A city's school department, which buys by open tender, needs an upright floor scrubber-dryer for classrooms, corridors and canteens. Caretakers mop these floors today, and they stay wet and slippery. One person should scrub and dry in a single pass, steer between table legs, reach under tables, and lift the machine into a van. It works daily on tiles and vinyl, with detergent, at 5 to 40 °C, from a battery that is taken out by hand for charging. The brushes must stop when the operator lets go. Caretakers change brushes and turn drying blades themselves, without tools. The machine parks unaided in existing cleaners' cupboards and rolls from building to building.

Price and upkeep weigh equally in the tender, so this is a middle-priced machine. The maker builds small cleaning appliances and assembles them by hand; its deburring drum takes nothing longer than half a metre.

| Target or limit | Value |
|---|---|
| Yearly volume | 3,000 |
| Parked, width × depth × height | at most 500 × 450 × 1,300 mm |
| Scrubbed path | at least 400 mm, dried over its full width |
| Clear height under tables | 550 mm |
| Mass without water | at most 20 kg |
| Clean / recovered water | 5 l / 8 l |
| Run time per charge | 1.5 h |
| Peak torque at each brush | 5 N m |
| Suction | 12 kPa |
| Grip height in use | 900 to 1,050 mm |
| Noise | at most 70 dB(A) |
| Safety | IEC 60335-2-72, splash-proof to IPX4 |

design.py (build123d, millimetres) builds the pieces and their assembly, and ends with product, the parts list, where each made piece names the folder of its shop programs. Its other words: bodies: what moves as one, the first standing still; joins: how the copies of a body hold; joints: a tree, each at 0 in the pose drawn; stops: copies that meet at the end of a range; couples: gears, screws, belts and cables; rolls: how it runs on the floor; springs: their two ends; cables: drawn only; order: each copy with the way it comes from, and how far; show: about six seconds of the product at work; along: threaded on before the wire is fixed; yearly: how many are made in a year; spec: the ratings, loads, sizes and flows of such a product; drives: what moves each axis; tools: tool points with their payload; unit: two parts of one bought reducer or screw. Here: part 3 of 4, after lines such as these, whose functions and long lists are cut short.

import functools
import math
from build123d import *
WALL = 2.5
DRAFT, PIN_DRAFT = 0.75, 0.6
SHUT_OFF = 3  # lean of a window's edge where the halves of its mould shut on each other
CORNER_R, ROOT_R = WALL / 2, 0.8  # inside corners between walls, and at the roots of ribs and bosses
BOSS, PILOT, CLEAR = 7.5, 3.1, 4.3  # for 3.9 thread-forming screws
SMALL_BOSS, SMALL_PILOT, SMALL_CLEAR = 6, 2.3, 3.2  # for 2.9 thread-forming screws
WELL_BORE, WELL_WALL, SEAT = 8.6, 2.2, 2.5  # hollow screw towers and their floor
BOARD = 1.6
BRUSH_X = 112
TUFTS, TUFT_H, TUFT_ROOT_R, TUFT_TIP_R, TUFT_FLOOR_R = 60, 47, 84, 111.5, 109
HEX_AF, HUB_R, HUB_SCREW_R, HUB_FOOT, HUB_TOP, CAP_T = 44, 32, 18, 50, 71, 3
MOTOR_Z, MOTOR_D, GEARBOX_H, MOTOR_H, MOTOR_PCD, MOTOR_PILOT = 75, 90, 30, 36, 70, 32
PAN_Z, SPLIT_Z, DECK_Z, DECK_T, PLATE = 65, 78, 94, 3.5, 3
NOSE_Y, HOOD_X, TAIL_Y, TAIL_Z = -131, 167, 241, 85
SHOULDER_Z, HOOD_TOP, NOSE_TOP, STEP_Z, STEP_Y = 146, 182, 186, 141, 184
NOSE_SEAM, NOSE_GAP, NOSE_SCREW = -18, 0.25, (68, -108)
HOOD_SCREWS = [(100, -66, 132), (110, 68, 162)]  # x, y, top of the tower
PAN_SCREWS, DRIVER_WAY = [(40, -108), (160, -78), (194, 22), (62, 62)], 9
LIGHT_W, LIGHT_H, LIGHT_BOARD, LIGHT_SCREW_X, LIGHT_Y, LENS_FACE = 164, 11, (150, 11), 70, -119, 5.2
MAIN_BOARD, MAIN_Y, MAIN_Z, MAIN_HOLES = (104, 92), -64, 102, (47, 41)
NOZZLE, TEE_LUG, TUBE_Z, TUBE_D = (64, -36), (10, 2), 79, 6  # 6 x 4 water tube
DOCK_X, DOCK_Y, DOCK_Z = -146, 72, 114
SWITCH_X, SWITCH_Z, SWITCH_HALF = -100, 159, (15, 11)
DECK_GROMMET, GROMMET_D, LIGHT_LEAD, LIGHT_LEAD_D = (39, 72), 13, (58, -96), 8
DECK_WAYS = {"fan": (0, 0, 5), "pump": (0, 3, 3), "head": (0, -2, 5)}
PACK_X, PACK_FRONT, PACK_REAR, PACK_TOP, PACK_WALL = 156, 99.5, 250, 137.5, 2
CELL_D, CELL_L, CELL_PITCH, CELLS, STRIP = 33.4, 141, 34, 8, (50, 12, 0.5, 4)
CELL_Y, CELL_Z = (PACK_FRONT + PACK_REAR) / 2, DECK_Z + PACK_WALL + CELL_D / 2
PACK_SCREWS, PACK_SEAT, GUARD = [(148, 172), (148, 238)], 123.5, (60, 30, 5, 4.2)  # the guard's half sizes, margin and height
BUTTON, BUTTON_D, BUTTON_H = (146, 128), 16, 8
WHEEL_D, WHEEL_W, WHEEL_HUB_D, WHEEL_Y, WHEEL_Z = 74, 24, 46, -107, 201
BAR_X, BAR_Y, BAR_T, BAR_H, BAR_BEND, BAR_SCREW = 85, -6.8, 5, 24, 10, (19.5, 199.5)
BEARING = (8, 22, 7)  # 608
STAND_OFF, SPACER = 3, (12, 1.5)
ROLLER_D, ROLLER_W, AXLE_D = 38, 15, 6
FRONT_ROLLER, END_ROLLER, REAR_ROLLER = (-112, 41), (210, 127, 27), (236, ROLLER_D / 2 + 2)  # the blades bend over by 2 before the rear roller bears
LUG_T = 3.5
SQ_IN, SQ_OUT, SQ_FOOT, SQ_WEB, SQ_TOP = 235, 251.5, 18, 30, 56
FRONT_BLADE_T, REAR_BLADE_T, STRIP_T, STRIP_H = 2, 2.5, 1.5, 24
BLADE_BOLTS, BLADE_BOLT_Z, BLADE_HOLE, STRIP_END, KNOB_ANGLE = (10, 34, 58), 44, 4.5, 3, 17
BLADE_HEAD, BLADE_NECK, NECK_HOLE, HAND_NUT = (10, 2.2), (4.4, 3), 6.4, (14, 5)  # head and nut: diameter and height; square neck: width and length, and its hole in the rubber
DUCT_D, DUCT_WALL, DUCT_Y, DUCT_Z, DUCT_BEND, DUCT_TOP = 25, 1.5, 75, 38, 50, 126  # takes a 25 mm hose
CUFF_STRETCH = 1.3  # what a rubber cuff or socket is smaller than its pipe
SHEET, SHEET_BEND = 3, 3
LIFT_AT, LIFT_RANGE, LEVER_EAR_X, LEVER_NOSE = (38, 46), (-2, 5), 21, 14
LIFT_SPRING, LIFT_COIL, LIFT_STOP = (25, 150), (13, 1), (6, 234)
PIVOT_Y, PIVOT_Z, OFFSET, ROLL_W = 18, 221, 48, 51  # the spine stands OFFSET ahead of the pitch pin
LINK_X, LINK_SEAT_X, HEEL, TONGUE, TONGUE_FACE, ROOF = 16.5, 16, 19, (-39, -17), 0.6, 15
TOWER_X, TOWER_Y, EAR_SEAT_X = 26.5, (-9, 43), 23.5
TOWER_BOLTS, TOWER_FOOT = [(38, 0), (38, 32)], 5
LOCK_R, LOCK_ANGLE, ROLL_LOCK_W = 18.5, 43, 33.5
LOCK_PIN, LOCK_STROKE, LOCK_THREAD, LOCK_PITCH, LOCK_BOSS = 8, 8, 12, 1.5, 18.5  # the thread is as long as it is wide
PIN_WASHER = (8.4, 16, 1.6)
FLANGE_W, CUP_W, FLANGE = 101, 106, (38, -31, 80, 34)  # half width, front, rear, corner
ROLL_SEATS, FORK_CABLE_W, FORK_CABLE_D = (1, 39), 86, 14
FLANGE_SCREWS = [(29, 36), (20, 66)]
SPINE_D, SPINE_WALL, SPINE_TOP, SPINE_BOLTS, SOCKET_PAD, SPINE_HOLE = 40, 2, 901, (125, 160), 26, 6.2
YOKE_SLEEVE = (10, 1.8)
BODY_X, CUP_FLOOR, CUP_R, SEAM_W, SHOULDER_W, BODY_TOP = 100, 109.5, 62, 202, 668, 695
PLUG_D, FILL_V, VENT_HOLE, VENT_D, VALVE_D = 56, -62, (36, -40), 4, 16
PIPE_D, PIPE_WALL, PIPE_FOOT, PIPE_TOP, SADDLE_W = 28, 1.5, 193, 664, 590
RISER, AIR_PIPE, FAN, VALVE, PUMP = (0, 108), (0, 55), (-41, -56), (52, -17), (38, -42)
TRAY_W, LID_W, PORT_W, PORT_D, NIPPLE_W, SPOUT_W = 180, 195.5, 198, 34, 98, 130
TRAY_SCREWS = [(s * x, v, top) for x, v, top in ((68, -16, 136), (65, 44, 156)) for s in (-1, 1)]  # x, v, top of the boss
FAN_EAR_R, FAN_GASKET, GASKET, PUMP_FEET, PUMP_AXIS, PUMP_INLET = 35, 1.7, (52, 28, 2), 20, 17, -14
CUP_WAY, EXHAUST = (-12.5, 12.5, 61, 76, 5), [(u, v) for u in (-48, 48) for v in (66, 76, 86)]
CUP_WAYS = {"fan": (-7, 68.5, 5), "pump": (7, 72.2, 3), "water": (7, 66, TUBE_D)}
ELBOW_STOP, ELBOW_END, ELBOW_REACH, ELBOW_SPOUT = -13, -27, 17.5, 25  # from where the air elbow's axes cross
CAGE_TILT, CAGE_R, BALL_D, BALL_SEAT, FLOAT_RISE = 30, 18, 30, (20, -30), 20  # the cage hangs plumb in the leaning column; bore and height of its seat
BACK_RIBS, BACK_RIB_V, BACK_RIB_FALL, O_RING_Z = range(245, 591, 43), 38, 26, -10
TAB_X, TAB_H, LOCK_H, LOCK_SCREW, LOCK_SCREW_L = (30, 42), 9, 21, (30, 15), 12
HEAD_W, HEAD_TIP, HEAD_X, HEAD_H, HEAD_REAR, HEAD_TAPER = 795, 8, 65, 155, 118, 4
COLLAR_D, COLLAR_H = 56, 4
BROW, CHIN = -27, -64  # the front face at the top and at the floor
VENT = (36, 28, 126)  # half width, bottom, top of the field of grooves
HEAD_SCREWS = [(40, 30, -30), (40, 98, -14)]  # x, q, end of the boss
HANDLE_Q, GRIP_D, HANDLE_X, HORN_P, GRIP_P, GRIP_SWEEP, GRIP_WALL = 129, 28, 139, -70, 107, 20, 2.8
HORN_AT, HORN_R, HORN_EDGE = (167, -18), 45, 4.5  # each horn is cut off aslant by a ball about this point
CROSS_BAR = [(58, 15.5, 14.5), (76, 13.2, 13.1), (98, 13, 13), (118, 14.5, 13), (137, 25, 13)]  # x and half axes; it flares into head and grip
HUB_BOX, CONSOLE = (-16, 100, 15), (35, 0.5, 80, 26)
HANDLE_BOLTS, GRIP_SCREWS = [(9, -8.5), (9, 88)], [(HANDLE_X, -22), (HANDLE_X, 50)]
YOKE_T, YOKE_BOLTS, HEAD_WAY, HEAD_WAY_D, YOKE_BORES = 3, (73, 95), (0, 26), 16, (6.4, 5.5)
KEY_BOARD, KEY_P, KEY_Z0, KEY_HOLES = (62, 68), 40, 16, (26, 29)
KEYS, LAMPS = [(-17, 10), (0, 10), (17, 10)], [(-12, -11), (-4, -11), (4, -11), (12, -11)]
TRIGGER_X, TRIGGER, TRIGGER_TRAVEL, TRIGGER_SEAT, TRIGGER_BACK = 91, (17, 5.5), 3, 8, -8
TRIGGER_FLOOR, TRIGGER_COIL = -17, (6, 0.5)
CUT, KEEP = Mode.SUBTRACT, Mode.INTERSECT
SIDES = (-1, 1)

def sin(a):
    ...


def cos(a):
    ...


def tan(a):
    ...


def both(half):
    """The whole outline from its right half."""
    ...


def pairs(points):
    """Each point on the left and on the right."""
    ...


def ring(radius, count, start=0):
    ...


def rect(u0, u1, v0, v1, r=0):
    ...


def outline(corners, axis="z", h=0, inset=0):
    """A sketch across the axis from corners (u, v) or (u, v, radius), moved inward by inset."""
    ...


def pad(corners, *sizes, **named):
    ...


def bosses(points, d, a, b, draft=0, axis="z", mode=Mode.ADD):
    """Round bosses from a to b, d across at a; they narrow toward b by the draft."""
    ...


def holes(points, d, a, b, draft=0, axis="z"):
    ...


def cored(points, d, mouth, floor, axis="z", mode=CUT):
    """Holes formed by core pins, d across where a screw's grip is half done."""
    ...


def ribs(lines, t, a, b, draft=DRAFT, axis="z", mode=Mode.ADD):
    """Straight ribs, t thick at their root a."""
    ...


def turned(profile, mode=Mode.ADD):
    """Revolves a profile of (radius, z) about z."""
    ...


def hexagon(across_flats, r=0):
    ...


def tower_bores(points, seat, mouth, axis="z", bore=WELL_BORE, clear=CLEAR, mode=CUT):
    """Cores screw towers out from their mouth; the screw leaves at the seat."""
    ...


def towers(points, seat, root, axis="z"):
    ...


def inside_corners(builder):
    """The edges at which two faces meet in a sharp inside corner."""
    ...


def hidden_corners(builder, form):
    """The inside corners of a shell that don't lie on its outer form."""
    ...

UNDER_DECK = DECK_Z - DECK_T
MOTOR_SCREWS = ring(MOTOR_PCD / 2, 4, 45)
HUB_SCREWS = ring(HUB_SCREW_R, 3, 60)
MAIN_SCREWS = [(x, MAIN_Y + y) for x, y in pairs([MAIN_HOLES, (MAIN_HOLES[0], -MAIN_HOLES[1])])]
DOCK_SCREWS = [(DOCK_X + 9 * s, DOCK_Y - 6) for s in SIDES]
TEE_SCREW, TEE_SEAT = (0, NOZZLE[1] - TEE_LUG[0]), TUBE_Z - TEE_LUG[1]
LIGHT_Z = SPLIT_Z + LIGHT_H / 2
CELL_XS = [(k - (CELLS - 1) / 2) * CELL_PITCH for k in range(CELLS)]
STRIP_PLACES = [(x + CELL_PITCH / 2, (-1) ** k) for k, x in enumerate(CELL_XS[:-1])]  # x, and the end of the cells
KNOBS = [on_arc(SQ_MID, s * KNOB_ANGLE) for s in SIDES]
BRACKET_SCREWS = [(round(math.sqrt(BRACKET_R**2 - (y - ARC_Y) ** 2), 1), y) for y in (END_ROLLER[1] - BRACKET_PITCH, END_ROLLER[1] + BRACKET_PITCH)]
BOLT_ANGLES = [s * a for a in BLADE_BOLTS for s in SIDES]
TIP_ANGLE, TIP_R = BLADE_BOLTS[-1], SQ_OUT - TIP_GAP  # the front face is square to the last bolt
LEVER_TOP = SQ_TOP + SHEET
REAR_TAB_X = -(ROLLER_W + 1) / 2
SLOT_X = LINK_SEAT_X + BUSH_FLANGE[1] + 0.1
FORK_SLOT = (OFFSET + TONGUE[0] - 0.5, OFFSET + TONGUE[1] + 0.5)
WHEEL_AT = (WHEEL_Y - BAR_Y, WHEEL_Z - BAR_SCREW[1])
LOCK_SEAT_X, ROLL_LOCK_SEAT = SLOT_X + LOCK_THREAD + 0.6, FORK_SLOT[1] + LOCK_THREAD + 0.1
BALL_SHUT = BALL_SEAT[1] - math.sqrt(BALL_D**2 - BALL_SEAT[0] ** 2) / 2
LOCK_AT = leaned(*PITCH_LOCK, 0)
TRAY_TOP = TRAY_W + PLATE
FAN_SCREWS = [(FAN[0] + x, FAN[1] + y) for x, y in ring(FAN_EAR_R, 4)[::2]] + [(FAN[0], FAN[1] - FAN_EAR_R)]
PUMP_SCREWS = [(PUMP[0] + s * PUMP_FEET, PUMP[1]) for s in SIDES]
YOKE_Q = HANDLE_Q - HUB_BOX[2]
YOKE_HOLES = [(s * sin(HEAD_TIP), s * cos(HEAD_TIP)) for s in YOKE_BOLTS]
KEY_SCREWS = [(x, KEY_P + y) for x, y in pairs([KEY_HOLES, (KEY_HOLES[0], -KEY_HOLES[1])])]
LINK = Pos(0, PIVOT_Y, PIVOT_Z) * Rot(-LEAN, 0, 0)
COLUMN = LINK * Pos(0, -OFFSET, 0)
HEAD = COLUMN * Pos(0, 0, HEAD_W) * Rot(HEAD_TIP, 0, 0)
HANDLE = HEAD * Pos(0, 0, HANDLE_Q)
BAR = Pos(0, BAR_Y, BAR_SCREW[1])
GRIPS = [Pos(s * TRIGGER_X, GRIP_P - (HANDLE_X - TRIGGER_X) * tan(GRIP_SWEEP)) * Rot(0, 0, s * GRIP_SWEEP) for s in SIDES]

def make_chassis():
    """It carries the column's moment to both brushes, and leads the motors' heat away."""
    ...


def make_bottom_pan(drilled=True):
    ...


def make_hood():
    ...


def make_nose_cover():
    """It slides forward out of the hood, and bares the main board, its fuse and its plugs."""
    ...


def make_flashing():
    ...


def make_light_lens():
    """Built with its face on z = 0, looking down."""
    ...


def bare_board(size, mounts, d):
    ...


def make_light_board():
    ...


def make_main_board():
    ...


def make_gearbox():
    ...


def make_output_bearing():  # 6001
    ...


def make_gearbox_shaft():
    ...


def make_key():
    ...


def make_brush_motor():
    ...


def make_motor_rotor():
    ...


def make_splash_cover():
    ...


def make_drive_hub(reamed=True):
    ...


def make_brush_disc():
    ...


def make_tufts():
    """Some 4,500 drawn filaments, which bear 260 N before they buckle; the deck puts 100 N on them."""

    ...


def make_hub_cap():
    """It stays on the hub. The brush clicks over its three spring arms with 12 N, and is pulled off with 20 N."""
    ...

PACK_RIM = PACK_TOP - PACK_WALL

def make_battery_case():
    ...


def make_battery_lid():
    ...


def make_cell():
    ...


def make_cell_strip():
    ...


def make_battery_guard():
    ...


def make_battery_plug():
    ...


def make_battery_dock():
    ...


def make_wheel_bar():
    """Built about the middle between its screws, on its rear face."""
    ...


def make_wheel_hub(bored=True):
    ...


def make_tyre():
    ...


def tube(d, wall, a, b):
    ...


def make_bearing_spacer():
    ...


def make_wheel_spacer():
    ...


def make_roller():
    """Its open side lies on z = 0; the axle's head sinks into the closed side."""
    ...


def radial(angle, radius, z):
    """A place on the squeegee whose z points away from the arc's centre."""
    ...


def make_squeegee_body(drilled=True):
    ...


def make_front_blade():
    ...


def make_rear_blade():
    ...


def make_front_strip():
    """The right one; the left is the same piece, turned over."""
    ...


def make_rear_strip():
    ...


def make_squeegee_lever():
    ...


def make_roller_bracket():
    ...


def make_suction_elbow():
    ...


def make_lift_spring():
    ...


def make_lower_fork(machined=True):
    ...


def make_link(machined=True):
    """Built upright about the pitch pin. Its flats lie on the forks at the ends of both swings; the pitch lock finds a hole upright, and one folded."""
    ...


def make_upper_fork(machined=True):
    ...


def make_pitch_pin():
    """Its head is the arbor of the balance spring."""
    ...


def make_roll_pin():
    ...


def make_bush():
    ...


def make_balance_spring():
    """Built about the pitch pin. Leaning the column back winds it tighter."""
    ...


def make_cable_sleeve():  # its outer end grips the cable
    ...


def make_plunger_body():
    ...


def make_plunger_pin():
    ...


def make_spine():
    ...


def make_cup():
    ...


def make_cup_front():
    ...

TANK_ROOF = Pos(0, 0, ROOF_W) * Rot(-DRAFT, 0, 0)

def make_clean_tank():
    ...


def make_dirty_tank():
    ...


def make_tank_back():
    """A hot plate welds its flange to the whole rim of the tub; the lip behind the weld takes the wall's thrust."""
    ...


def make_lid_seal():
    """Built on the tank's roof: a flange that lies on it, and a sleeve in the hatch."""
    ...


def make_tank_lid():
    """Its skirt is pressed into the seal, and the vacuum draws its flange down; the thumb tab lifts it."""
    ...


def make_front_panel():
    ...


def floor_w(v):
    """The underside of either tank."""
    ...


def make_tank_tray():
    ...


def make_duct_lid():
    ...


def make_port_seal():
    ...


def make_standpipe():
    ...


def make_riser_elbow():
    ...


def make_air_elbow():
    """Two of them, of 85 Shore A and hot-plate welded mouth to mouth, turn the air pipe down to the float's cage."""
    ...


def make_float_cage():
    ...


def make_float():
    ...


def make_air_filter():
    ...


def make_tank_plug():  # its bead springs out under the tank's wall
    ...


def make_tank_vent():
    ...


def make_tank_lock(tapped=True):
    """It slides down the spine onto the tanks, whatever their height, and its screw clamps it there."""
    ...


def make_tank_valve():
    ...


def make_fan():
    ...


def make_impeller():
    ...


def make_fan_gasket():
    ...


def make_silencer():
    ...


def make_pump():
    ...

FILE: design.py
def make_hose_cuff():
    r = (DUCT_D - CUFF_STRETCH) / 2
    with BuildPart() as cuff:
        turned([(r, 0), (15, 0), (15, -13), (17.5, -14), (17.5, -38, 1), (r, -38)])
    return cuff.part


def make_hose_clamp():
    with BuildPart() as clamp:
        add(tube(31.4, 0.8, -4.5, 4.5))
        pad(rect(15.2, 20, -7, 7, 1), -4, 4)
    return clamp.part


# ---------------------------------------------------------------- Head
HEAD_DRAFT, HEAD_CORNER = 3, 20
HEAD_PLAN = both([(HEAD_X, 0, 28), (HEAD_X, HEAD_H, HEAD_CORNER)])
BROW_SLOPE = math.degrees(math.atan((BROW - CHIN) / HEAD_H))


def neck_collar(way, inset):
    """The half of the collar round the spine that lies on that side."""
    r, foot = COLLAR_D / 2 - inset, inset - COLLAR_H
    revolve(outline([(0, foot - 0.8), (way * r, foot), (way * r, 8), (0, 8)], "y"), Axis.Z, 180)


@functools.cache
def head_front_form(inset=0):
    with BuildPart() as form:
        pad(HEAD_PLAN, 0, -80, HEAD_DRAFT, "y", inset)
        split(bisect_by=Plane((0, CHIN, 0), z_dir=(0, cos(BROW_SLOPE), -sin(BROW_SLOPE))).offset(inset))
        fillet(form.faces().sort_by(Axis.Y)[0].edges(), 14 - inset)
        neck_collar(-1, inset)
    return form.part


@functools.cache
def head_rear_form(inset=0):
    side = [(-10, -16), (23, -16), (HEAD_REAR, 100, 60), (HEAD_REAR, 180), (-10, 180)]
    tail = both([(HEAD_X - 150 * tan(HEAD_TAPER), 2.6, 28), (HEAD_X - 150 * tan(HEAD_TAPER), HEAD_H - 2.6, HEAD_CORNER)])
    with BuildPart() as form:
        loft([outline(HEAD_PLAN, "y", 0, inset), outline(tail, "y", 150, inset)], ruled=True)
        pad(side, -100, 100, axis="x", inset=inset, mode=KEEP)
        back = [f for f in form.faces() if f.normal_at().Y > 0.3]
        fillet([e for f in back for e in f.edges() if sum(e in g.edges() for g in back) == 1], 15 - inset)
        neck_collar(1, inset)
    return form.part


def handlebar_way(way, mode=CUT):
    """The window in the shell on that side."""
    reach, h = HUB_BOX[way > 0] + way * 0.4, HUB_BOX[2] + 0.3
    flare = (abs(reach) + 2) * tan(0.55)
    pad([(-way * 2, HANDLE_Q - h - flare), (reach, HANDLE_Q - h, 5), (reach, HANDLE_Q + h, 5), (-way * 2, HANDLE_Q + h + flare)], -90, 90, axis="x", mode=mode)


def neck_way(mode=CUT):
    with Locations(Rot(-HEAD_TIP, 0, 0)):
        bosses([(0, 0)], SPINE_D + 0.6, -10, 6, mode=mode)


def console_way(top=HEAD_H + 2, mode=CUT):
    x, _, rear, _ = CONSOLE
    pad([(-x - 1.2, -2), (x + 1.2, -2), (x + 0.3, rear + 0.3, 8), (-x - 0.3, rear + 0.3, 8)], HEAD_H - 8, top, mode=mode)


def make_head_front():
    x, low, high = VENT
    with BuildPart() as shell:
        add(head_front_form())
        with BuildPart(mode=CUT):
            add(head_front_form(WALL))
            for u, q, end in HEAD_SCREWS:
                bosses(pairs([(u, q)]), BOSS, end, -80, -PIN_DRAFT, "y", CUT)
        for u, q, end in HEAD_SCREWS:
            cored(pairs([(u, q)]), PILOT, end, CHIN + q * tan(BROW_SLOPE) + 3, "y")
        with BuildPart(mode=CUT):
            ribs([((-60, q - 66), (60, q + 66)) for q in range(low - 30, high + 36, 13)], 4, -20, -80, 0, "y")
            pad(rect(-x, x, low, high, 3), -20, -80, axis="y", mode=KEEP)
            split(bisect_by=Plane((0, CHIN, 0), z_dir=(0, cos(BROW_SLOPE), -sin(BROW_SLOPE))).offset(0.6), keep=Keep.BOTTOM)
        handlebar_way(-1)
        neck_way()
    return shell.part


def make_head_rear():
    with BuildPart() as shell:
        add(head_rear_form())
        with BuildPart(mode=CUT):
            add(head_rear_form(WALL))
            for u, q, end in HEAD_SCREWS:
                bosses(pairs([(u, q)]), WELL_BORE + 2 * WELL_WALL, end, 150, -DRAFT, "y", CUT)
        fillet(hidden_corners(shell, head_rear_form()), ROOT_R)
        for u, q, end in HEAD_SCREWS:
            towers(pairs([(u, q)]), end, 0, "y")
            tower_bores(pairs([(u, q)]), end, 150, "y")
        handlebar_way(1)
        neck_way()
        console_way()
    return shell.part


@functools.cache
def handle_form(inset=0):
    """Both closed loops and the box between them, about the plane where the halves meet."""
    r, (front, rear, h) = GRIP_D / 2 - inset, HUB_BOX
    with BuildPart() as form:
        with BuildLine() as loop:
            FilletPolyline(both([(HANDLE_X, HORN_P), (HANDLE_X, GRIP_P), (0, GRIP_P - HANDLE_X * tan(GRIP_SWEEP))])[::-1], radius=18)
        with BuildSketch(Plane((-HANDLE_X, HORN_P, 0), x_dir=(0, 0, -1), z_dir=(0, 1, 0))):
            Circle(r)
        sweep(path=loop.wire())
        with BuildPart(mode=CUT):
            pad(rect(-170, 170, HORN_P - 1, HORN_AT[1] - 5), -20, 20)
            with Locations([Pos(*p) * Rot(90, 0, 0) for p in pairs([HORN_AT])]):
                Sphere(HORN_R - inset, mode=CUT)
        fillet([e for f in form.faces().filter_by(GeomType.SPHERE) for e in f.edges()], HORN_EDGE - inset)
        for s in SIDES:
            loft([Plane.YZ.offset(s * x) * Face(Wire([Edge.make_ellipse(wide - inset, high - inset)])) for x, wide, high in CROSS_BAR])
        with BuildPart() as box:
            for s in SIDES:
                pad(both([(HEAD_X - 0.5, front), (HEAD_X - 0.5, 0), (HEAD_X - 0.5 - rear * tan(HEAD_TAPER), rear)]), 0, s * (h - inset), 2, inset=inset)
            if inset:
                fillet(box.edges().group_by(Axis.Z)[0] + box.edges().group_by(Axis.Z)[-1], CORNER_R)
            pad(rect(front - 0.2, rear + 0.2, -h, h, 5.5), -90, 90, axis="x", inset=inset, mode=KEEP)
    return form.part


def trigger_slots(way, mode):
    half, high = TRIGGER
    with Locations(GRIPS):
        pad(rect(-half - 0.4, half + 0.4, -16, -6), 0, way * (high + 0.25), SHUT_OFF, mode=mode)


def handle_half(way):
    """What both halves have: bolt bosses, and the triggers' slots, guides and spring seats."""
    half, high = TRIGGER
    with BuildPart() as shell:
        add(handle_form())
        with BuildPart(mode=CUT):
            add(handle_form(GRIP_WALL))
            bosses(pairs(HANDLE_BOLTS), 10, 0, way * 16, -DRAFT, mode=CUT)
            guides = [((k * (half + 1.4), TRIGGER_TRAVEL - 8.2), (k * (half + 1.4), 4)) for k in SIDES]
            with Locations(GRIPS):
                ribs([*guides, ((-14, TRIGGER_SEAT + 1), (14, TRIGGER_SEAT + 1))], 2.3, way * 15, 0, mode=CUT)
                ribs([((0, -12), (0, TRIGGER_SEAT + 1))], 2, way * 15, way * (high + 0.3), mode=CUT)
            bosses(pairs(GRIP_SCREWS), SMALL_BOSS if way > 0 else 10, 0, way * 16, -DRAFT, mode=CUT)
        split(bisect_by=Plane.XY, keep=Keep.TOP if way > 0 else Keep.BOTTOM)
        holes(pairs(HANDLE_BOLTS), 5.7, 0, way * 16, PIN_DRAFT)
        trigger_slots(way, CUT)
    return shell.part


def make_handle_lower():
    with BuildPart() as half:
        add(handle_half(-1))
        tower_bores(pairs(GRIP_SCREWS), 0, -16, bore=6.2, clear=SMALL_CLEAR)
        holes([HEAD_WAY], HEAD_WAY_D, -HUB_BOX[2], -HUB_BOX[2] + GRIP_WALL)
    return half.part


def make_handle_upper():
    x, front, rear, top = CONSOLE
    plan = rect(-x, x, front, rear, 7)
    with BuildPart() as half:
        add(handle_half(1))
        cored(pairs(GRIP_SCREWS), SMALL_PILOT, 0, 11)
        # Console with its keys and lamps
        with BuildPart() as console:
            pad(plan, HUB_BOX[2] - 1, HUB_BOX[2], inset=-2)
            pad(plan, HUB_BOX[2], top, 2)
            fillet(inside_corners(console), CORNER_R)
        with BuildPart(mode=CUT) as room:
            pad(plan, HUB_BOX[2] - GRIP_WALL, top - WALL, 2, inset=WALL - 0.1)
            fillet(room.edges().group_by(Axis.Z)[-1], CORNER_R)
        bosses(KEY_SCREWS, SMALL_BOSS, KEY_Z0, top - WALL, -DRAFT)
        holes(KEY_SCREWS, SMALL_PILOT, KEY_Z0, top - 1.8)
        holes([(u, KEY_P + p) for u, p in KEYS], 12.6, top - WALL, top)
        holes([(u, KEY_P + p) for u, p in LAMPS], 4.2, top - WALL, top)
    return half.part


def make_keypad():
    ceiling = CONSOLE[3] - WALL - KEY_Z0
    plan = rect(-27.5, 27.5, -19, 21, 4)
    with BuildPart() as mat:
        pad(plan, 0, ceiling + 0.85, 1)  # the rim is squeezed between board and console
        pad(plan, ceiling + 0.85, ceiling, 1, inset=2.5, mode=CUT)
        pad(plan, 0, ceiling - 1.5, 1, inset=2.5, mode=CUT)
        bosses(KEYS, 12, ceiling, ceiling + 4.5, 3)
        holes(KEYS, 9, ceiling - 1.5, ceiling + 2, 3)
        bosses(KEYS, 4, ceiling + 2, 5.5, 2)
        bosses(LAMPS, 4, ceiling, ceiling + WALL, 2)
    return mat.part


def make_key_board():
    return bare_board(KEY_BOARD, [(x, p - KEY_P) for x, p in KEY_SCREWS], SMALL_CLEAR)


def make_trigger():
    """Built about the grip's axis; the fingers press it toward +y."""
    half, high = TRIGGER
    plan = rect(-half, half, -high, high, 2.5)
    with BuildPart() as trigger:
        pad(plan, TRIGGER_BACK, -19, 0.6, "y")
        fillet(trigger.edges().group_by(Axis.Y)[0], 1.5)
        pad(plan, TRIGGER_BACK, 2, 0.6, "y")
        pad(rect(-half - 4, half + 4, -2, 2), -11, TRIGGER_BACK, axis="y")
        pad(plan, 2, TRIGGER_FLOOR, 0.6, "y", 1.7, CUT)
        bosses([(0, 0)], 4, TRIGGER_FLOOR, -3, 1, "y")
        ribs([((10, -4.5), (10, 4.5))], 3.4, TRIGGER_FLOOR, -3, 0.6, "y")
    return trigger.part


def make_trigger_spring():
    return tube(*TRIGGER_COIL, 0, TRIGGER_SEAT - TRIGGER_FLOOR)


YOKE_X = SPINE_D / 2 + 0.05
YOKE_P = (-16, 96)
YOKE_CHEEK = [(YOKE_P[0], YOKE_Q + 1), (YOKE_P[0], YOKE_Q - 18, 4), (-3, 63, 8), (25, 63, 8), (YOKE_P[1], YOKE_Q - 20, 4), (YOKE_P[1], YOKE_Q + 1)]


def make_head_yoke():
    with BuildPart() as yoke:
        pad(both([(YOKE_X + YOKE_T, YOKE_Q, 2 * YOKE_T), (YOKE_X + YOKE_T, 40), (YOKE_X, 40), (YOKE_X, YOKE_Q - YOKE_T, YOKE_T)]), *YOKE_P, axis="y")
        pad(YOKE_CHEEK, -30, 30, axis="x", mode=KEEP)
        holes(YOKE_HOLES, YOKE_BORES[0], -30, 30, axis="x")
        holes(pairs(HANDLE_BOLTS), YOKE_BORES[1], YOKE_Q - YOKE_T, YOKE_Q)
        holes([HEAD_WAY], HEAD_WAY_D, YOKE_Q - YOKE_T, YOKE_Q)
    return yoke.part


# ---------------------------------------------------------------- Standard parts
def make_screw(d, length, head, height, domed=False, key=0):
    with BuildPart() as screw:
        crown = [(head / 2, height * 0.2), (head * 0.4, height * 0.7), (head * 0.22, height)] if domed else [(head / 2, height, height / 8)]
        turned([(0, -length), (d / 2 - 0.5, -length), (d / 2, -length + 0.5), (d / 2, 0), (head / 2, 0), *crown, (0, height)])
        if key:
            pad(hexagon(key), height * 0.45, height, mode=CUT)
    return screw.part


def make_button_screw(d, length):
    head, height, key = {3: (5.7, 1.65, 2), 4: (7.6, 2.2, 2.5), 5: (9.5, 2.75, 3), 6: (10.5, 3.3, 4), 8: (14, 4.4, 5)}[d]
    return make_screw(d, length, head, height, True, key)


def make_tapping_screw(d, length):
    with BuildPart() as screw:
        turned([(0, -length), (d / 10, -length), (d / 2, 0.8 * d - length), (d / 2, 0), (0.95 * d, 0), (0.95 * d, 0.48 * d), (0.63 * d, 0.83 * d), (0, 0.83 * d)])
        ribs([((-d / 2, 0), (d / 2, 0)), ((0, -d / 2), (0, d / 2))], d / 5, d, 0.45 * d, 0, mode=CUT)
    return screw.part


def make_lock_nut(d):
    flats, body, height = {5: (8, 4.7, 6.2), 6: (10, 5.2, 7), 8: (13, 6.8, 9.2)}[d]
    with BuildPart() as nut:
        pad(hexagon(flats), 0, body)
        bosses([(0, 0)], flats * 0.94, body, height, 18)
        holes([(0, 0)], d, 0, height)
    return nut.part


def make_neck_bolt(d, length):
    """A cup-head bolt; its square neck keeps it from spinning."""
    half, depth = BLADE_NECK[0] / 2, BLADE_NECK[1]
    with BuildPart() as bolt:
        add(make_screw(d, length, *BLADE_HEAD, True))
        pad(rect(-half, half, -half, half), 0, -depth)
    return bolt.part


def make_hand_nut(d, knob, height):
    with BuildPart() as nut:
        bosses([(0, 0)], knob, 0, height)
        holes(ring(knob / 2 + 0.6, 12), 2.4, 0, height)
        holes([(0, 0)], d, 0, height)
    return nut.part


def make_washer(bore, d, t):
    return tube(d, (d - bore) / 2, 0, t)


def make_insert(d, length):
    return tube(d + 1, 0.5, -length, 0)


def make_knob_screw(d, length, knob, height):
    with BuildPart() as screw:
        turned([(0, -length), (d / 2 - 0.5, -length), (d / 2, 0.5 - length), (d / 2, 0), (knob / 2 - 2, 0), (knob / 2, 2), (knob / 2, height, 2), (0, height)])
        holes(ring(knob / 2 + 0.6, 12), 2.4, 1, height)
    return screw.part


def make_roller_axle():
    """Shoulder screw with an M5 end; z = 0 is the shoulder."""
    with BuildPart() as axle:
        turned([(0, -9.5), (2.5, -9.5), (2.5, 0), (AXLE_D / 2, 0), (AXLE_D / 2, 12), (5, 12), (5, 15.5, 0.5), (0, 15.5)])
        pad(hexagon(3), 13, 15.5, mode=CUT)
    return axle.part


def make_bearing_ring(outer):
    bore, d, width = BEARING
    return tube(d, (d - 12.7) / 2, 0, width) if outer else tube(12.5, (12.5 - bore) / 2, 0, width)


def make_block(length, width, height):
    with BuildPart() as block:
        Box(length, width, height, align=(Align.CENTER, Align.CENTER, Align.MIN))
    return block.part


def make_rod(d, length):
    with BuildPart() as rod:
        bosses([(0, 0)], d, 0, length)
    return rod.part


def make_o_ring(bore, cord):
    with BuildPart() as seal:
        Torus((bore + cord) / 2, cord / 2)
    return seal.part


def make_grommet(hole, wall, ways):
    """ways: x, y and diameter of each bore."""
    groove, lip = hole / 2 + 0.05, hole / 2 + 0.8
    with BuildPart() as grommet:
        turned([(0, -1.2), (lip, -1.2), (lip, 0), (groove, 0), (groove, wall), (lip, wall), (lip, wall + 1.2), (0, wall + 1.2)])
        for x, y, d in ways:
            holes([(x, y)], d, -2, wall + 2)
    return grommet.part

def make_pan_plug():
    """A cup whose bead springs out above the pan's floor."""
    r = DRIVER_WAY / 2 + 0.05
    with BuildPart() as plug:
        turned([(0, -1.2), (r + 1.5, -1.2), (r + 1.5, 0), (r, 0), (r, WALL), (r + 0.45, WALL), (r - 0.5, WALL + 2), (r - 1.8, WALL + 2), (r - 1.8, 0), (0, 0)])
    return plug.part


def make_cup_grommet():
    top = CUP_W + WALL
    with BuildPart() as grommet:
        pad(rect(*CUP_WAY), FLANGE_W, top, inset=-0.1)
        pad(rect(*CUP_WAY), FLANGE_W, FLANGE_W - 1.2, inset=-0.7)
        pad(rect(*CUP_WAY), top, top + 1.2, inset=-0.7)
        for x, v, d in CUP_WAYS.values():
            holes([(x, v)], d, FLANGE_W - 2, top + 2)
    return grommet.part


def make_main_switch():
    """For a cut-out of 30 x 22."""
    x, y = SWITCH_HALF[0] - 0.15, SWITCH_HALF[1] - 0.25
    with BuildPart() as switch:
        pad(rect(-x, x, -y, y), -19, 0)
        pad(both([(x + 0.65, -WALL - 0.1), (x, -9)]), -4, 4, axis="y")
        pad(rect(-16, 16, -12.5, 12.5), 0, 2)
        pad([(-13, 2), (13, 2), (13, 6), (-13, 3)], -9.5, 9.5, axis="y")
        pad(rect(-8.5, 8.5, -3.2, 3.2), -27, -19)
    return switch.part


def make_water_elbow():
    with BuildPart() as elbow:
        bosses([(0, 0)], 6, -14, -6)
        bosses([(0, 0)], 10, -6, 5)
        bosses([(0, 0)], 9, 0, -14, axis="x")
        holes([(0, 0)], 3.2, -14, 2)
        holes([(0, 0)], 3.6, 0, -14, axis="x")
        holes([(0, 0)], TUBE_D, -6, -14, axis="x")
    return elbow.part


def make_water_tee():
    with BuildPart() as tee:
        bosses([(0, 0)], 10, -17, 17, axis="x")
        bosses([(0, 0)], 9.4, 0, 17, axis="y")
        pad(rect(-4, 4, -TEE_LUG[0] - 4, -3, 1), -TEE_LUG[1], 0)
        holes([(0, -TEE_LUG[0])], SMALL_CLEAR, -TEE_LUG[1], 0)
        holes([(0, 0)], 4, -17, 17, axis="x")
        holes([(0, 0)], 3.6, 0, 17, axis="y")
    return tee.part


def make_clevis_pin(grip):
    """A 5 mm pin with a head on z = 0 and a groove for its clip."""
    with BuildPart() as pin:
        turned([(0, -grip - 3), (2, -grip - 3), (2.47, -grip - 2.5), (2.47, -grip - 0.85), (2, -grip - 0.85), (2, -grip - 0.1), (2.47, -grip - 0.1), (2.47, 0), (4, 0), (4, 2, 0.5), (0, 2)])
    return pin.part


def make_e_clip():
    with BuildPart() as clip:
        add(tube(9, 2.5, 0, 0.7))
        pad([(0, -1.6), (5, -2.6), (5, 2.6), (0, 1.6)], 0, 0.7, mode=CUT)
    return clip.part


# ---------------------------------------------------------------- Places
TO_PLUS_X, TO_MINUS_X, TO_PLUS_Y, TO_MINUS_Y, DOWN = Rot(0, 90, 0), Rot(0, -90, 0), Rot(-90, 0, 0), Rot(90, 0, 0), Rot(180, 0, 0)
OUTWARD = {-1: TO_MINUS_X, 1: TO_PLUS_X}
HALF_TURN = Rot(0, 0, 180)
DRIVES = [Pos(-BRUSH_X, 0), Pos(BRUSH_X, 0) * HALF_TURN]
WHEELS = [BAR * Pos(s * BAR_X, *WHEEL_AT) * OUTWARD[s] for s in SIDES]
WHEEL_MID = STAND_OFF + WHEEL_W / 2
BEARING_SEATS = (STAND_OFF, STAND_OFF + WHEEL_W - BEARING[2])
ROLLERS = [
    *[Pos(s * (END_ROLLER[0] - 0.5), *END_ROLLER[1:]) * OUTWARD[s] for s in SIDES],
    Pos(REAR_TAB_X, *REAR_ROLLER) * TO_PLUS_X,
]
FRONT_LUG, LIFT_LUG = ROLLER_W / 2 + 0.8 + LUG_T, LEVER_EAR_X + 0.4 + LUG_T
LENS = Pos(0, NOSE_Y, LIGHT_Z) * TO_PLUS_Y
PITCH_PIN = Pos(0, PIVOT_Y, PIVOT_Z)
PIN_ENDS = [PITCH_PIN * Pos(EAR_SEAT_X, 0) * TO_PLUS_X, COLUMN * Pos(0, ROLL_SEATS[1], ROLL_W) * TO_PLUS_Y]
PITCH_PLUNGER = Pos(LOCK_SEAT_X, *LOCK_AT) * TO_PLUS_X
ROLL_PLUNGER = COLUMN * Pos(0, ROLL_LOCK_SEAT, ROLL_LOCK_W) * TO_PLUS_Y
FAN_AT = COLUMN * Pos(*FAN, TRAY_W - FAN_GASKET)
PUMP_AT = COLUMN * Pos(*PUMP, TRAY_W)
LOCK = COLUMN * Pos(0, 0, BODY_TOP)
CLEAN_TOP, DIRTY_TOP = COLUMN * Pos(0, 0, BODY_TOP) * Rot(DRAFT, 0, 0), COLUMN * TANK_ROOF
AIR_ELBOW = COLUMN * Pos(*AIR_PIPE, PIPE_TOP - ELBOW_STOP)
CAGE = AIR_ELBOW * Pos(2 * ELBOW_REACH, 0) * Rot(CAGE_TILT, 0, 0)
VALVE_AT = COLUMN * Pos(*VALVE, floor_w(abs(VALVE[1]) - 10))
TRIGGERS = [HANDLE * at * Rot(0, 90 + 90 * s, 0) for at, s in zip(GRIPS, SIDES)]
SWITCH_AT = Pos(SWITCH_X, STEP_Y + 2 - 4 * (SWITCH_Z - STEP_Z) / (HOOD_TOP - STEP_Z), SWITCH_Z) * Rot(math.degrees(math.atan(4 / (HOOD_TOP - STEP_Z))) - 90, 0, 0)
STRIP_SEATS = [Pos(x, CELL_Y + s * CELL_L / 2, CELL_Z) * (TO_PLUS_Y if s > 0 else TO_MINUS_Y) for x, s in STRIP_PLACES]
UPPER_CUFF, LOWER_CUFF = COLUMN * Pos(*RISER, SPOUT_W - 3), Pos(0, DUCT_Y, DUCT_TOP - 22) * DOWN

if __name__ == "__main__":
    shell_screw, small_screw, board_screw, lens_screw = make_tapping_screw(3.9, 13), make_tapping_screw(2.9, 9.5), make_tapping_screw(2.9, 6.5), make_tapping_screw(2.2, 6.5)
    nut5, nut6, nut8 = (make_lock_nut(d) for d in (5, 6, 8))
    hand_nut = make_hand_nut(4, *HAND_NUT)
    gearbox, output_bearing, shaft, key, motor, rotor = make_gearbox(), make_output_bearing(), make_gearbox_shaft(), make_key(), make_brush_motor(), make_motor_rotor()
    splash_cover, hub, disc, tufts, hub_cap = make_splash_cover(), make_drive_hub(), make_brush_disc(), make_tufts(), make_hub_cap()
    motor_screw, hub_washer, tower_bolt, washer6 = make_button_screw(5, 12), make_washer(5.3, 15, 1.2), make_screw(6, 20, 10, 6, key=5), make_washer(6.4, 12, 1.6)
    wheel_hub, tyre, inner_ring, outer_ring = make_wheel_hub(), make_tyre(), make_bearing_ring(False), make_bearing_ring(True)
    bearing_spacer, wheel_spacer, wheel_bolt, bar_screw = make_bearing_spacer(), make_wheel_spacer(), make_button_screw(8, 45), make_button_screw(5, 16)
    roller, axle, bracket, front_strip, lift_spring = make_roller(), make_roller_axle(), make_roller_bracket(), make_front_strip(), make_lift_spring()
    blade_bolt, tip_bolt, knob, knob_insert = make_neck_bolt(4, 30), make_neck_bolt(4, 16), make_knob_screw(6, 12, 32, 9), make_insert(6, 10)
    cell, cell_strip, lock_insert, battery_knob = make_cell(), make_cell_strip(), make_insert(5, 8), make_knob_screw(5, 52, BUTTON_D, BUTTON_H)
    pan_plug = make_pan_plug()
    bush, pin_washer, plunger_body, plunger_pin, water_elbow = make_bush(), make_washer(*PIN_WASHER), make_plunger_body(), make_plunger_pin(), make_water_elbow()
    cap_insert, cap_screw, yoke_sleeve = make_insert(4, 8), make_button_screw(4, 10), tube(*YOKE_SLEEVE, -YOKE_X, YOKE_X)
    spine_bolt, yoke_bolt, handle_bolt, unit_screw = make_button_screw(6, 55), make_button_screw(6, 55), make_button_screw(5, 40), make_button_screw(3, 8)
    tank_back, standpipe, port_seal, air_elbow, hose_cuff = make_tank_back(), make_standpipe(), make_port_seal(), make_air_elbow(), make_hose_cuff()
    trigger, trigger_spring, magnet, hall_sensor = make_trigger(), make_trigger_spring(), make_rod(4, 2), make_block(7, 5, 3)

    assembly = Compound(children=[
        Pos() * make_chassis(),  # Chassis-1
        Pos() * make_bottom_pan(),  # Bottom pan-1
        Pos() * make_hood(),  # Hood-1
        Pos() * make_nose_cover(),  # Nose cover-1
        Pos(0, 0, NOSE_TOP) * make_flashing(),  # Tower flashing-1
        *[Pos(x, y, PAN_Z) * pan_plug for x, y in pairs([NOSE_SCREW])],  # Pan plug
        *[Pos(x, y, UNDER_DECK) * DOWN * shell_screw for x, y in pairs([NOSE_SCREW])],  # Nose screw
        *[Pos(x, y, SPLIT_Z - SEAT) * DOWN * shell_screw for x, y in pairs(PAN_SCREWS)],  # Pan screw
        *[Pos(x, y, top - SEAT) * DOWN * shell_screw for x, y, top in pairs(HOOD_SCREWS)],  # Hood screw
        LENS * make_light_lens(),  # Light lens-1
        Pos(0, LIGHT_Y + BOARD, LIGHT_Z) * TO_MINUS_Y * make_light_board(),  # Light board-1
        *[Pos(s * LIGHT_SCREW_X, LIGHT_Y + BOARD, LIGHT_Z) * TO_PLUS_Y * lens_screw for s in SIDES],  # Light screw
        Pos(0, MAIN_Y, MAIN_Z) * make_main_board(),  # Main board-1
        *[Pos(x, y, MAIN_Z + BOARD) * small_screw for x, y in MAIN_SCREWS],  # Board screw
        SWITCH_AT * make_main_switch(),  # Main switch-1
        Pos(-DECK_GROMMET[0], DECK_GROMMET[1], STEP_Z - WALL) * make_grommet(GROMMET_D, WALL, [DECK_WAYS["fan"]]),  # Left grommet-1
        Pos(*DECK_GROMMET, STEP_Z - WALL) * make_grommet(GROMMET_D, WALL, [DECK_WAYS["pump"], DECK_WAYS["head"]]),  # Right grommet-1
        Pos(*LIGHT_LEAD, UNDER_DECK) * make_grommet(LIGHT_LEAD_D, DECK_T, [(0, 0, 5)]),  # Light grommet-1
        Pos(0, NOZZLE[1], TUBE_Z) * make_water_tee(),  # Water tee-1
        Pos(*TEE_SCREW, TUBE_Z) * small_screw,  # Tee screw-1
        *[Pos(s * NOZZLE[0], NOZZLE[1], TUBE_Z) * Rot(0, 0, 90 - 90 * s) * water_elbow for s in SIDES],  # Water nozzle

        *[at * gearbox for at in DRIVES],  # Gearbox
        *[at * Pos(0, 0, MOTOR_Z + z) * output_bearing for at in DRIVES for z in (0.5, 9)],  # Output bearing
        *[at * shaft for at in DRIVES],  # Gearbox shaft
        *[at * key for at in DRIVES],  # Shaft key
        *[at * HALF_TURN * motor for at in DRIVES],  # Brush motor
        *[at * rotor for at in DRIVES],  # Brush motor rotor
        *[at * Pos(x, y, MOTOR_Z - PLATE) * DOWN * motor_screw for at in DRIVES for x, y in MOTOR_SCREWS],  # Motor screw
        *[at * splash_cover for at in DRIVES],  # Splash cover
        *[at * hub for at in DRIVES],  # Drive hub
        *[at * Pos(0, 0, HUB_FOOT) * DOWN * hub_washer for at in DRIVES],  # Hub washer
        *[at * Pos(0, 0, HUB_FOOT - 1.2) * DOWN * motor_screw for at in DRIVES],  # Hub screw
        *[at * disc for at in DRIVES],  # Brush disc
        *[at * tufts for at in DRIVES],  # Bristles
        *[at * hub_cap for at in DRIVES],  # Hub cap
        *[at * Pos(x, y, TUFT_H) * DOWN * cap_insert for at in DRIVES for x, y in HUB_SCREWS],  # Cap insert
        *[at * Pos(x, y, TUFT_H - CAP_T) * DOWN * cap_screw for at in DRIVES for x, y in HUB_SCREWS],  # Cap screw

        Pos() * make_battery_case(),  # Battery case-1
        Pos() * make_battery_lid(),  # Battery lid-1
        *[Pos(x, CELL_Y, CELL_Z) * (TO_MINUS_Y if k % 2 else TO_PLUS_Y) * cell for k, x in enumerate(CELL_XS)],  # Cell
        *[at * cell_strip for at in STRIP_SEATS],  # Cell strip
        *[Pos(x, y, PACK_SEAT - SEAT) * DOWN * shell_screw for x, y in pairs(PACK_SCREWS)],  # Battery screw
        Pos(0, CELL_Y, PACK_RIM) * make_battery_guard(),  # Battery guard-1
        Pos(DOCK_X, PACK_FRONT, DOCK_Z) * make_battery_plug(),  # Battery plug-1
        Pos(DOCK_X, DOCK_Y, DOCK_Z) * make_battery_dock(),  # Battery dock-1
        *[Pos(x, y, MAIN_Z + 2) * small_screw for x, y in DOCK_SCREWS],  # Dock screw
        *[Pos(x, y, PACK_TOP) * lock_insert for x, y in pairs([BUTTON])],  # Lock insert
        *[Pos(x, y, HOOD_TOP) * battery_knob for x, y in pairs([BUTTON])],  # Battery knob

        BAR * make_wheel_bar(),  # Wheel bar-1
        *[BAR * Pos(s * BAR_SCREW[0], -BAR_T) * TO_MINUS_Y * bar_screw for s in SIDES],  # Bar screw
        *[at * Pos(0, 0, WHEEL_MID) * wheel_hub for at in WHEELS],  # Wheel hub
        *[at * Pos(0, 0, WHEEL_MID) * tyre for at in WHEELS],  # Tyre
        *[at * Pos(0, 0, z) * inner_ring for at in WHEELS for z in BEARING_SEATS],  # Bearing inner ring
        *[at * Pos(0, 0, z) * outer_ring for at in WHEELS for z in BEARING_SEATS],  # Bearing outer ring
        *[at * Pos(0, 0, STAND_OFF + BEARING[2]) * bearing_spacer for at in WHEELS],  # Bearing spacer
        *[at * Pos(0, 0, z) * wheel_spacer for at in WHEELS for z in (0, STAND_OFF + WHEEL_W)],  # Wheel spacer
        *[at * Pos(0, 0, 2 * WHEEL_MID) * wheel_bolt for at in WHEELS],  # Wheel bolt
        *[at * Pos(0, 0, -BAR_T) * DOWN * nut8 for at in WHEELS],  # Wheel nut
        *[at * Pos(0, 0, 0.5) * roller for at in ROLLERS],  # Roller
        Pos(-ROLLER_W / 2, *FRONT_ROLLER) * TO_PLUS_X * roller,  # Roller-4
        *[at * axle for at in ROLLERS],  # Roller axle
        *[at * Pos(0, 0, -SHEET) * DOWN * nut5 for at in ROLLERS],  # Roller nut
        Pos(FRONT_LUG, *FRONT_ROLLER) * TO_PLUS_X * make_clevis_pin(2 * FRONT_LUG),  # Front axle-1
        Pos(LIFT_LUG, *LIFT_AT) * TO_PLUS_X * make_clevis_pin(2 * LIFT_LUG),  # Lever pin-1
        *[Pos(-x - 0.1, *at) * TO_MINUS_X * make_e_clip() for x, at in ((FRONT_LUG, FRONT_ROLLER), (LIFT_LUG, LIFT_AT))],  # Pin clip

        Pos() * make_squeegee_body(),  # Squeegee body-1
        Pos() * make_front_blade(),  # Front blade-1
        Pos() * make_rear_blade(),  # Rear blade-1
        *[Pos(0, 0, BLADE_BOLT_Z) * Rot(0, a, 0) * Pos(0, 0, -BLADE_BOLT_Z) * front_strip for a in (180, 0)],  # Front strip
        Pos() * make_rear_strip(),  # Rear strip-1
        *[radial(a, SQ_IN - FRONT_BLADE_T - STRIP_T - 0.05, BLADE_BOLT_Z) * DOWN * blade_bolt for a in BOLT_ANGLES[:-2]],  # Blade bolt
        *[radial(a, TIP_R - FRONT_BLADE_T - STRIP_T, BLADE_BOLT_Z) * DOWN * tip_bolt for a in BOLT_ANGLES[-2:]],  # Tip bolt
        *[radial(a, SQ_OUT + REAR_BLADE_T + STRIP_T, BLADE_BOLT_Z) * hand_nut for a in BOLT_ANGLES],  # Blade nut
        *[Pos(0, END_ROLLER[1]) * Rot(0, 0, 90 - 90 * s) * bracket for s in SIDES],  # Roller bracket
        *[Pos(x, y, LEVER_TOP) * shell_screw for x, y in pairs(BRACKET_SCREWS)],  # Bracket screw
        Pos() * make_suction_elbow(),  # Suction elbow-1
        Pos() * make_squeegee_lever(),  # Squeegee lever-1
        *[Pos(x, y, SQ_TOP) * knob_insert for x, y in KNOBS],  # Knob insert
        *[Pos(x, y, LEVER_TOP) * knob for x, y in KNOBS],  # Squeegee knob
        *[Pos(x, y, LEVER_TOP) * lift_spring for x, y in pairs([LIFT_SPRING])],  # Squeegee spring
        *[at * hose_cuff for at in (LOWER_CUFF, UPPER_CUFF)],  # Hose cuff
        UPPER_CUFF * Pos(0, 0, -6) * Rot(0, 0, 20) * make_hose_clamp(),  # Hose clamp-1

        Pos() * make_lower_fork(),  # Lower fork-1
        *[Pos(x, y, DECK_Z + TOWER_FOOT) * tower_bolt for x, y in pairs(TOWER_BOLTS)],  # Fork bolt
        *[Pos(x, y, UNDER_DECK) * DOWN * washer6 for x, y in pairs(TOWER_BOLTS)],  # Fork washer
        *[Pos(x, y, UNDER_DECK - 1.6) * DOWN * nut6 for x, y in pairs(TOWER_BOLTS)],  # Fork nut
        LINK * make_link(),  # Link-1
        *[LINK * Pos(s * LINK_SEAT_X, 0) * OUTWARD[s] * bush for s in SIDES],  # Bush
        LINK * Pos(0, TONGUE[0] + TONGUE_FACE, ROLL_W) * TO_MINUS_Y * bush,  # Bush-3
        LINK * Pos(0, TONGUE[1] - TONGUE_FACE, ROLL_W) * TO_PLUS_Y * bush,  # Bush-4
        PITCH_PIN * Pos(-EAR_SEAT_X, 0) * TO_PLUS_X * make_pitch_pin(),  # Pitch pin-1
        PITCH_PIN * make_balance_spring(),  # Balance spring-1
        COLUMN * Pos(0, ROLL_SEATS[0], ROLL_W) * TO_PLUS_Y * make_roll_pin(),  # Roll pin-1
        *[at * pin_washer for at in PIN_ENDS],  # Pin washer
        *[at * Pos(0, 0, PIN_WASHER[2]) * nut8 for at in PIN_ENDS],  # Pin nut
        *[at * plunger_body for at in (PITCH_PLUNGER, ROLL_PLUNGER)],  # Lock plunger
        *[at * plunger_pin for at in (PITCH_PLUNGER, ROLL_PLUNGER)],  # Lock plunger pin
        COLUMN * make_upper_fork(),  # Upper fork-1
        COLUMN * Pos(0, 0, FORK_CABLE_W) * TO_PLUS_Y * make_cable_sleeve(),  # Cable sleeve-1

        COLUMN * make_spine(),  # Spine-1
        *[COLUMN * Pos(SOCKET_PAD, 0, w) * TO_PLUS_X * spine_bolt for w in SPINE_BOLTS],  # Spine bolt
        COLUMN * make_cup(),  # Cup-1
        COLUMN * make_cup_front(),  # Cup front-1
        COLUMN * make_cup_grommet(),  # Cup grommet-1
        *[COLUMN * Pos(x, v, FLANGE_W) * DOWN * shell_screw for x, v in pairs(FLANGE_SCREWS)],  # Cup screw
        COLUMN * make_tank_tray(),  # Tank tray-1
        *[COLUMN * Pos(x, v, foot + SEAT) * shell_screw for x, v, foot in TRAY_SCREWS],  # Tray screw
        COLUMN * make_duct_lid(),  # Duct lid-1
        *[COLUMN * Pos(*at) * port_seal for at in (RISER, AIR_PIPE)],  # Port seal
        FAN_AT * make_fan(),  # Suction fan-1
        FAN_AT * make_impeller(),  # Fan impeller-1
        FAN_AT * Pos(0, 0, -0.15) * make_fan_gasket(),  # Fan gasket-1
        FAN_AT * Pos(0, 0, -49) * make_silencer(),  # Fan silencer-1
        PUMP_AT * make_pump(),  # Water pump-1
        *[COLUMN * Pos(x, v, TRAY_TOP) * unit_screw for x, v in FAN_SCREWS + PUMP_SCREWS],  # Unit screw
        COLUMN * make_clean_tank(),  # Clean tank-1
        COLUMN * make_dirty_tank(),  # Dirty tank-1
        *[COLUMN * turn * tank_back for turn in (HALF_TURN, Rot())],  # Tank back
        COLUMN * make_front_panel(),  # Front panel-1
        VALVE_AT * make_tank_valve(),  # Tank valve-1
        VALVE_AT * Pos(0, 0, O_RING_Z) * make_o_ring(11, 2),  # Valve ring-1
        CLEAN_TOP * Pos(*VENT_HOLE) * make_tank_vent(),  # Tank vent-1
        *[COLUMN * Pos(*at) * standpipe for at in (RISER, AIR_PIPE)],  # Standpipe
        COLUMN * Pos(*RISER, PIPE_TOP) * Rot(0, 0, 200) * make_riser_elbow(),  # Riser elbow-1
        *[at * air_elbow for at in (AIR_ELBOW, CAGE * HALF_TURN)],  # Air elbow
        CAGE * make_float_cage(),  # Float cage-1
        CAGE * Pos(0, 0, BALL_SHUT - FLOAT_RISE) * make_float(),  # Float-1
        CAGE * make_air_filter(),  # Air filter-1
        DIRTY_TOP * make_lid_seal(),  # Lid seal-1
        DIRTY_TOP * make_tank_lid(),  # Tank lid-1
        CLEAN_TOP * Pos(0, FILL_V) * make_tank_plug(),  # Tank plug-1
        LOCK * make_tank_lock(),  # Tank lock-1
        LOCK * Pos(0, SPINE_D / 2 + LOCK_SCREW_L, LOCK_SCREW[1]) * TO_PLUS_Y * make_knob_screw(5, LOCK_SCREW_L, BUTTON_D, BUTTON_H),  # Lock screw-1

        HEAD * make_head_yoke(),  # Head yoke-1
        *[HEAD * Pos(0, *at) * TO_PLUS_X * yoke_sleeve for at in YOKE_HOLES],  # Yoke sleeve
        *[HEAD * Pos(YOKE_X + YOKE_T, *at) * TO_PLUS_X * yoke_bolt for at in YOKE_HOLES],  # Yoke bolt
        *[HEAD * Pos(-YOKE_X - YOKE_T, *at) * TO_MINUS_X * nut6 for at in YOKE_HOLES],  # Yoke nut
        HANDLE * make_handle_lower(),  # Handle lower half-1
        HEAD * Pos(*HEAD_WAY, YOKE_Q - YOKE_T) * make_grommet(HEAD_WAY_D, YOKE_T + GRIP_WALL, [(0, 0, 14)]),  # Head grommet-1
        HANDLE * make_handle_upper(),  # Handle upper half-1
        *[HANDLE * Pos(x, p, HUB_BOX[2]) * handle_bolt for x, p in pairs(HANDLE_BOLTS)],  # Handle bolt
        *[HANDLE * Pos(x, p, -HUB_BOX[2] - YOKE_T) * DOWN * nut5 for x, p in pairs(HANDLE_BOLTS)],  # Handle nut
        *[HANDLE * Pos(x, p, -SEAT) * DOWN * small_screw for x, p in pairs(GRIP_SCREWS)],  # Grip screw
        HANDLE * Pos(0, KEY_P, KEY_Z0) * make_keypad(),  # Keypad-1
        HANDLE * Pos(0, KEY_P, KEY_Z0 - BOARD) * make_key_board(),  # Key board-1
        *[HANDLE * Pos(x, p, KEY_Z0 - BOARD) * DOWN * board_screw for x, p in KEY_SCREWS],  # Key board screw
        *[at * trigger for at in TRIGGERS],  # Trigger
        *[at * Pos(0, TRIGGER_FLOOR) * TO_PLUS_Y * trigger_spring for at in TRIGGERS],  # Trigger spring
        *[at * Pos(10, -3) * TO_PLUS_Y * magnet for at in TRIGGERS],  # Trigger magnet
        *[at * Pos(10, TRIGGER_SEAT) * TO_MINUS_Y * hall_sensor for at in TRIGGERS],  # Trigger sensor
        HEAD * make_head_front(),  # Head front-1
        HEAD * make_head_rear(),  # Head rear-1
        *[HEAD * Pos(x, end + SEAT, q) * TO_PLUS_Y * shell_screw for x, q, end in pairs(HEAD_SCREWS)],  # Head screw
    ])


# ---------------------------------------------------------------- Product
def made(folder, material, finish, **more):
    return {"folder": folder, "material": material, "finish": finish, **more}


def bought(name, finish, material, grams, **more):
    return {"bought": name, "finish": finish, "material": material, "grams": grams, **more}


def standard(name):
    return {"bought": name, "finish": "stainless steel"}


def thread(d, pitch, a, b, male=False):
    return {"male": male, "d": d, "pitch": pitch, "from": list(a), "to": list(b)}


def copies(name, last, first=1):
    return [f"{name}-{k}" for k in range(first, last + 1)]


def one(*names):
    return [f"{name}-1" for name in names]


def nth(k, *names):
    return [f"{name}-{k}" for name in names]


def point(frame, *at):
    return [round(c, 3) for c in (frame * Pos(*at)).position]


def way(frame, *along):
    return [round(c, 6) for c in (frame * Pos(*along)).position - frame.position]


def put(names, side=None, travel=60):
    step = {"put": [names] if isinstance(names, str) else names}
    return {**step, "from": side, "travel": travel} if side else step


def group(name, *steps):
    return {"group": name, "steps": list(steps)}


GREY, DARK, BLACK, WHITE, BLUE, HEAD_GREY = "#5c6064 plastic", "#35373a plastic", "#1d1e20 plastic", "#f6f6f6 plastic", "#1f9bd8 plastic", "#747678 plastic"
DARK_PAINT, STEEL = "#46474a paint", "stainless steel"
MOTOR = "brushless motor 24 V, 110 W at the shaft, 3040 rpm, with Hall commutation and a link for the direction built in, on a planetary gearbox 8:1 with 12 mm keyed shaft, two 6001 bearings and lip seal"
BLOWER = "brushless wet-duty suction motor 24 V 120 W with fan for 12 kPa and built-in driver"
PLUNGER = "short stainless indexing plunger M12x1.5, hardened 8 mm pin, with rest position"
FLOAT = "wet-vacuum float shut-off for 28 mm pipe: PP cage with a 20 mm seat, and a hollow 30 mm ball"

PIECES = {
    "Chassis": made("chassis", "aluminium A380", "#5c6064 paint"),
    "Bottom pan": made("bottom_pan", "PA6-GF30", DARK),
    "Hood": made("hood", "PC-ABS", GREY),
    "Nose cover": made("nose_cover", "PC-ABS", GREY),
    "Light lens": made("light_lens", "PC", "#ffffff plastic"),
    "Light board": made("light_board", "FR4", "white"),
    "Main board": made("main_board", "FR4", "green"),
    "Splash cover": made("splash_cover", "rubber EPDM", "black rubber"),
    "Drive hub": made("drive_hub", "PA6-GF30", "#8a8d90 plastic"),
    "Brush disc": made("brush_disc", "PP", BLACK),
    "Hub cap": made("hub_cap", "acetal (POM)", BLUE),
    "Battery case": made("battery_case", "PC-ABS V0", DARK),
    "Battery lid": made("battery_lid", "PC-ABS V0", DARK),
    "Cell strip": made("cell_strip", "copper", "copper"),
    "Wheel bar": made("wheel_bar", "structural steel S355", DARK_PAINT),
    "Wheel hub": made("wheel_hub", "PA6-GF30", "#6f6f6c plastic"),
    "Tyre": made("tyre", "rubber NR", "#2f9bf0 rubber"),
    "Bearing spacer": made("bearing_spacer", "stainless steel 304", STEEL),
    "Wheel spacer": made("wheel_spacer", "stainless steel 304", STEEL),
    "Roller": made("roller", "PA6", "#98989a plastic"),
    "Squeegee body": made("squeegee_body", "PA6-GF30", DARK),
    "Front blade": made("front_blade", "rubber NR", "#1f8fc8 rubber"),
    "Rear blade": made("rear_blade", "rubber NR", "#1f8fc8 rubber"),
    "Front strip": made("front_strip", "stainless steel 304", STEEL),
    "Rear strip": made("rear_strip", "stainless steel 304", STEEL),
    "Roller bracket": made("roller_bracket", "stainless steel 304", STEEL),
    "Suction elbow": made("suction_elbow", "stainless steel 304", STEEL),
    "Squeegee lever": made("squeegee_lever", "stainless steel 304", STEEL),
    "Squeegee spring": made("squeegee_spring", "stainless steel 304", STEEL),
    "Lower fork": made("lower_fork", "aluminium A380", DARK_PAINT, threads=[thread(LOCK_THREAD, LOCK_PITCH, (LOCK_SEAT_X, *LOCK_AT), (SLOT_X, *LOCK_AT))]),
    "Link": made("link", "aluminium A380", DARK_PAINT),
    "Upper fork": made("upper_fork", "aluminium A380", DARK_PAINT, threads=[thread(LOCK_THREAD, LOCK_PITCH, (0, ROLL_LOCK_SEAT, ROLL_LOCK_W), (0, FORK_SLOT[1], ROLL_LOCK_W))]),
    "Pitch pin": made("pitch_pin", "stainless steel 420", STEEL),
    "Roll pin": made("roll_pin", "stainless steel 420", STEEL),
    "Balance spring": made("balance_spring", "spring steel", "blackened steel"),
    "Spine": made("spine", "aluminium 6063-T6", "aluminium"),
    "Cup": made("cup", "ABS", "#505357 plastic"),
    "Cup front": made("cup_front", "ABS", GREY),
    "Tank tray": made("tank_tray", "ABS", DARK),
    "Duct lid": made("duct_lid", "ABS", DARK),
    "Port seal": made("port_seal", "rubber EPDM", "black rubber"),
    "Fan gasket": made("fan_gasket", "rubber EPDM", "black rubber"),
    "Clean tank": made("clean_tank", "ABS", WHITE),
    "Dirty tank": made("dirty_tank", "ABS", WHITE),
    "Tank back": made("tank_back", "ABS", WHITE),
    "Front panel": made("front_panel", "ABS", "#38393b plastic"),
    "Standpipe": made("standpipe", "ABS", "#9a9c9e plastic"),
    "Air elbow": made("air_elbow", "TPE", "#9a9c9e rubber"),
    "Tank lid": made("tank_lid", "ABS", WHITE),
    "Lid seal": made("lid_seal", "rubber EPDM", "#8a8d90 rubber"),
    "Tower flashing": made("tower_flashing", "rubber EPDM", "#5c6064 rubber", flexible=True),
    "Tank plug": made("tank_plug", "rubber EPDM", "#8a8d90 rubber"),
    "Tank lock": made("tank_lock", "PA6-GF30", GREY),
    "Head yoke": made("head_yoke", "aluminium 5052-H32", "aluminium"),
    "Handle lower half": made("handle_lower", "PA6-GF30", HEAD_GREY),
    "Handle upper half": made("handle_upper", "PA6-GF30", HEAD_GREY),
    "Keypad": made("keypad", "silicone", "#c9cbcd rubber"),
    "Key board": made("key_board", "FR4", "green"),
    "Trigger": made("trigger", "PC-ABS", HEAD_GREY),
    "Trigger spring": made("trigger_spring", "stainless steel 304", STEEL),
    "Head front": made("head_front", "PC-ABS", HEAD_GREY),
    "Head rear": made("head_rear", "PC-ABS", HEAD_GREY),

    "Gearbox": bought(MOTOR, "aluminium", "aluminium", 480, threads=[thread(5, 0.8, (x, y, MOTOR_Z), (x, y, MOTOR_Z + 12)) for x, y in MOTOR_SCREWS]),
    "Output bearing": bought(MOTOR, "steel", "steel", 21),
    "Gearbox shaft": bought(MOTOR, "steel", "steel", 160, threads=[thread(5, 0.8, (0, 0, HUB_FOOT + 0.3), (0, 0, HUB_FOOT + 14))]),
    "Shaft key": bought("parallel key DIN 6885 A 4x4x18", "steel", "steel", 2),
    "Brush motor": bought(MOTOR, "black paint", "aluminium", 620),
    "Brush motor rotor": bought(MOTOR, "steel", "steel", 260),
    "Bristles": bought("PP bristle tufts, 0.8 mm filament, staple-set", "#1f9fdc plastic", "PP", 130),
    "Main switch": bought("sealed rocker switch 24 V 30 A, 30 x 22", BLACK, "plastic", 18),

    "Left grommet": bought("split rubber grommet for a 13 mm hole, gripping a 5 mm cable", "black rubber", "rubber", 1),
    "Right grommet": bought("split rubber grommet for a 13 mm hole, gripping cables of 3 and 5 mm", "black rubber", "rubber", 1),
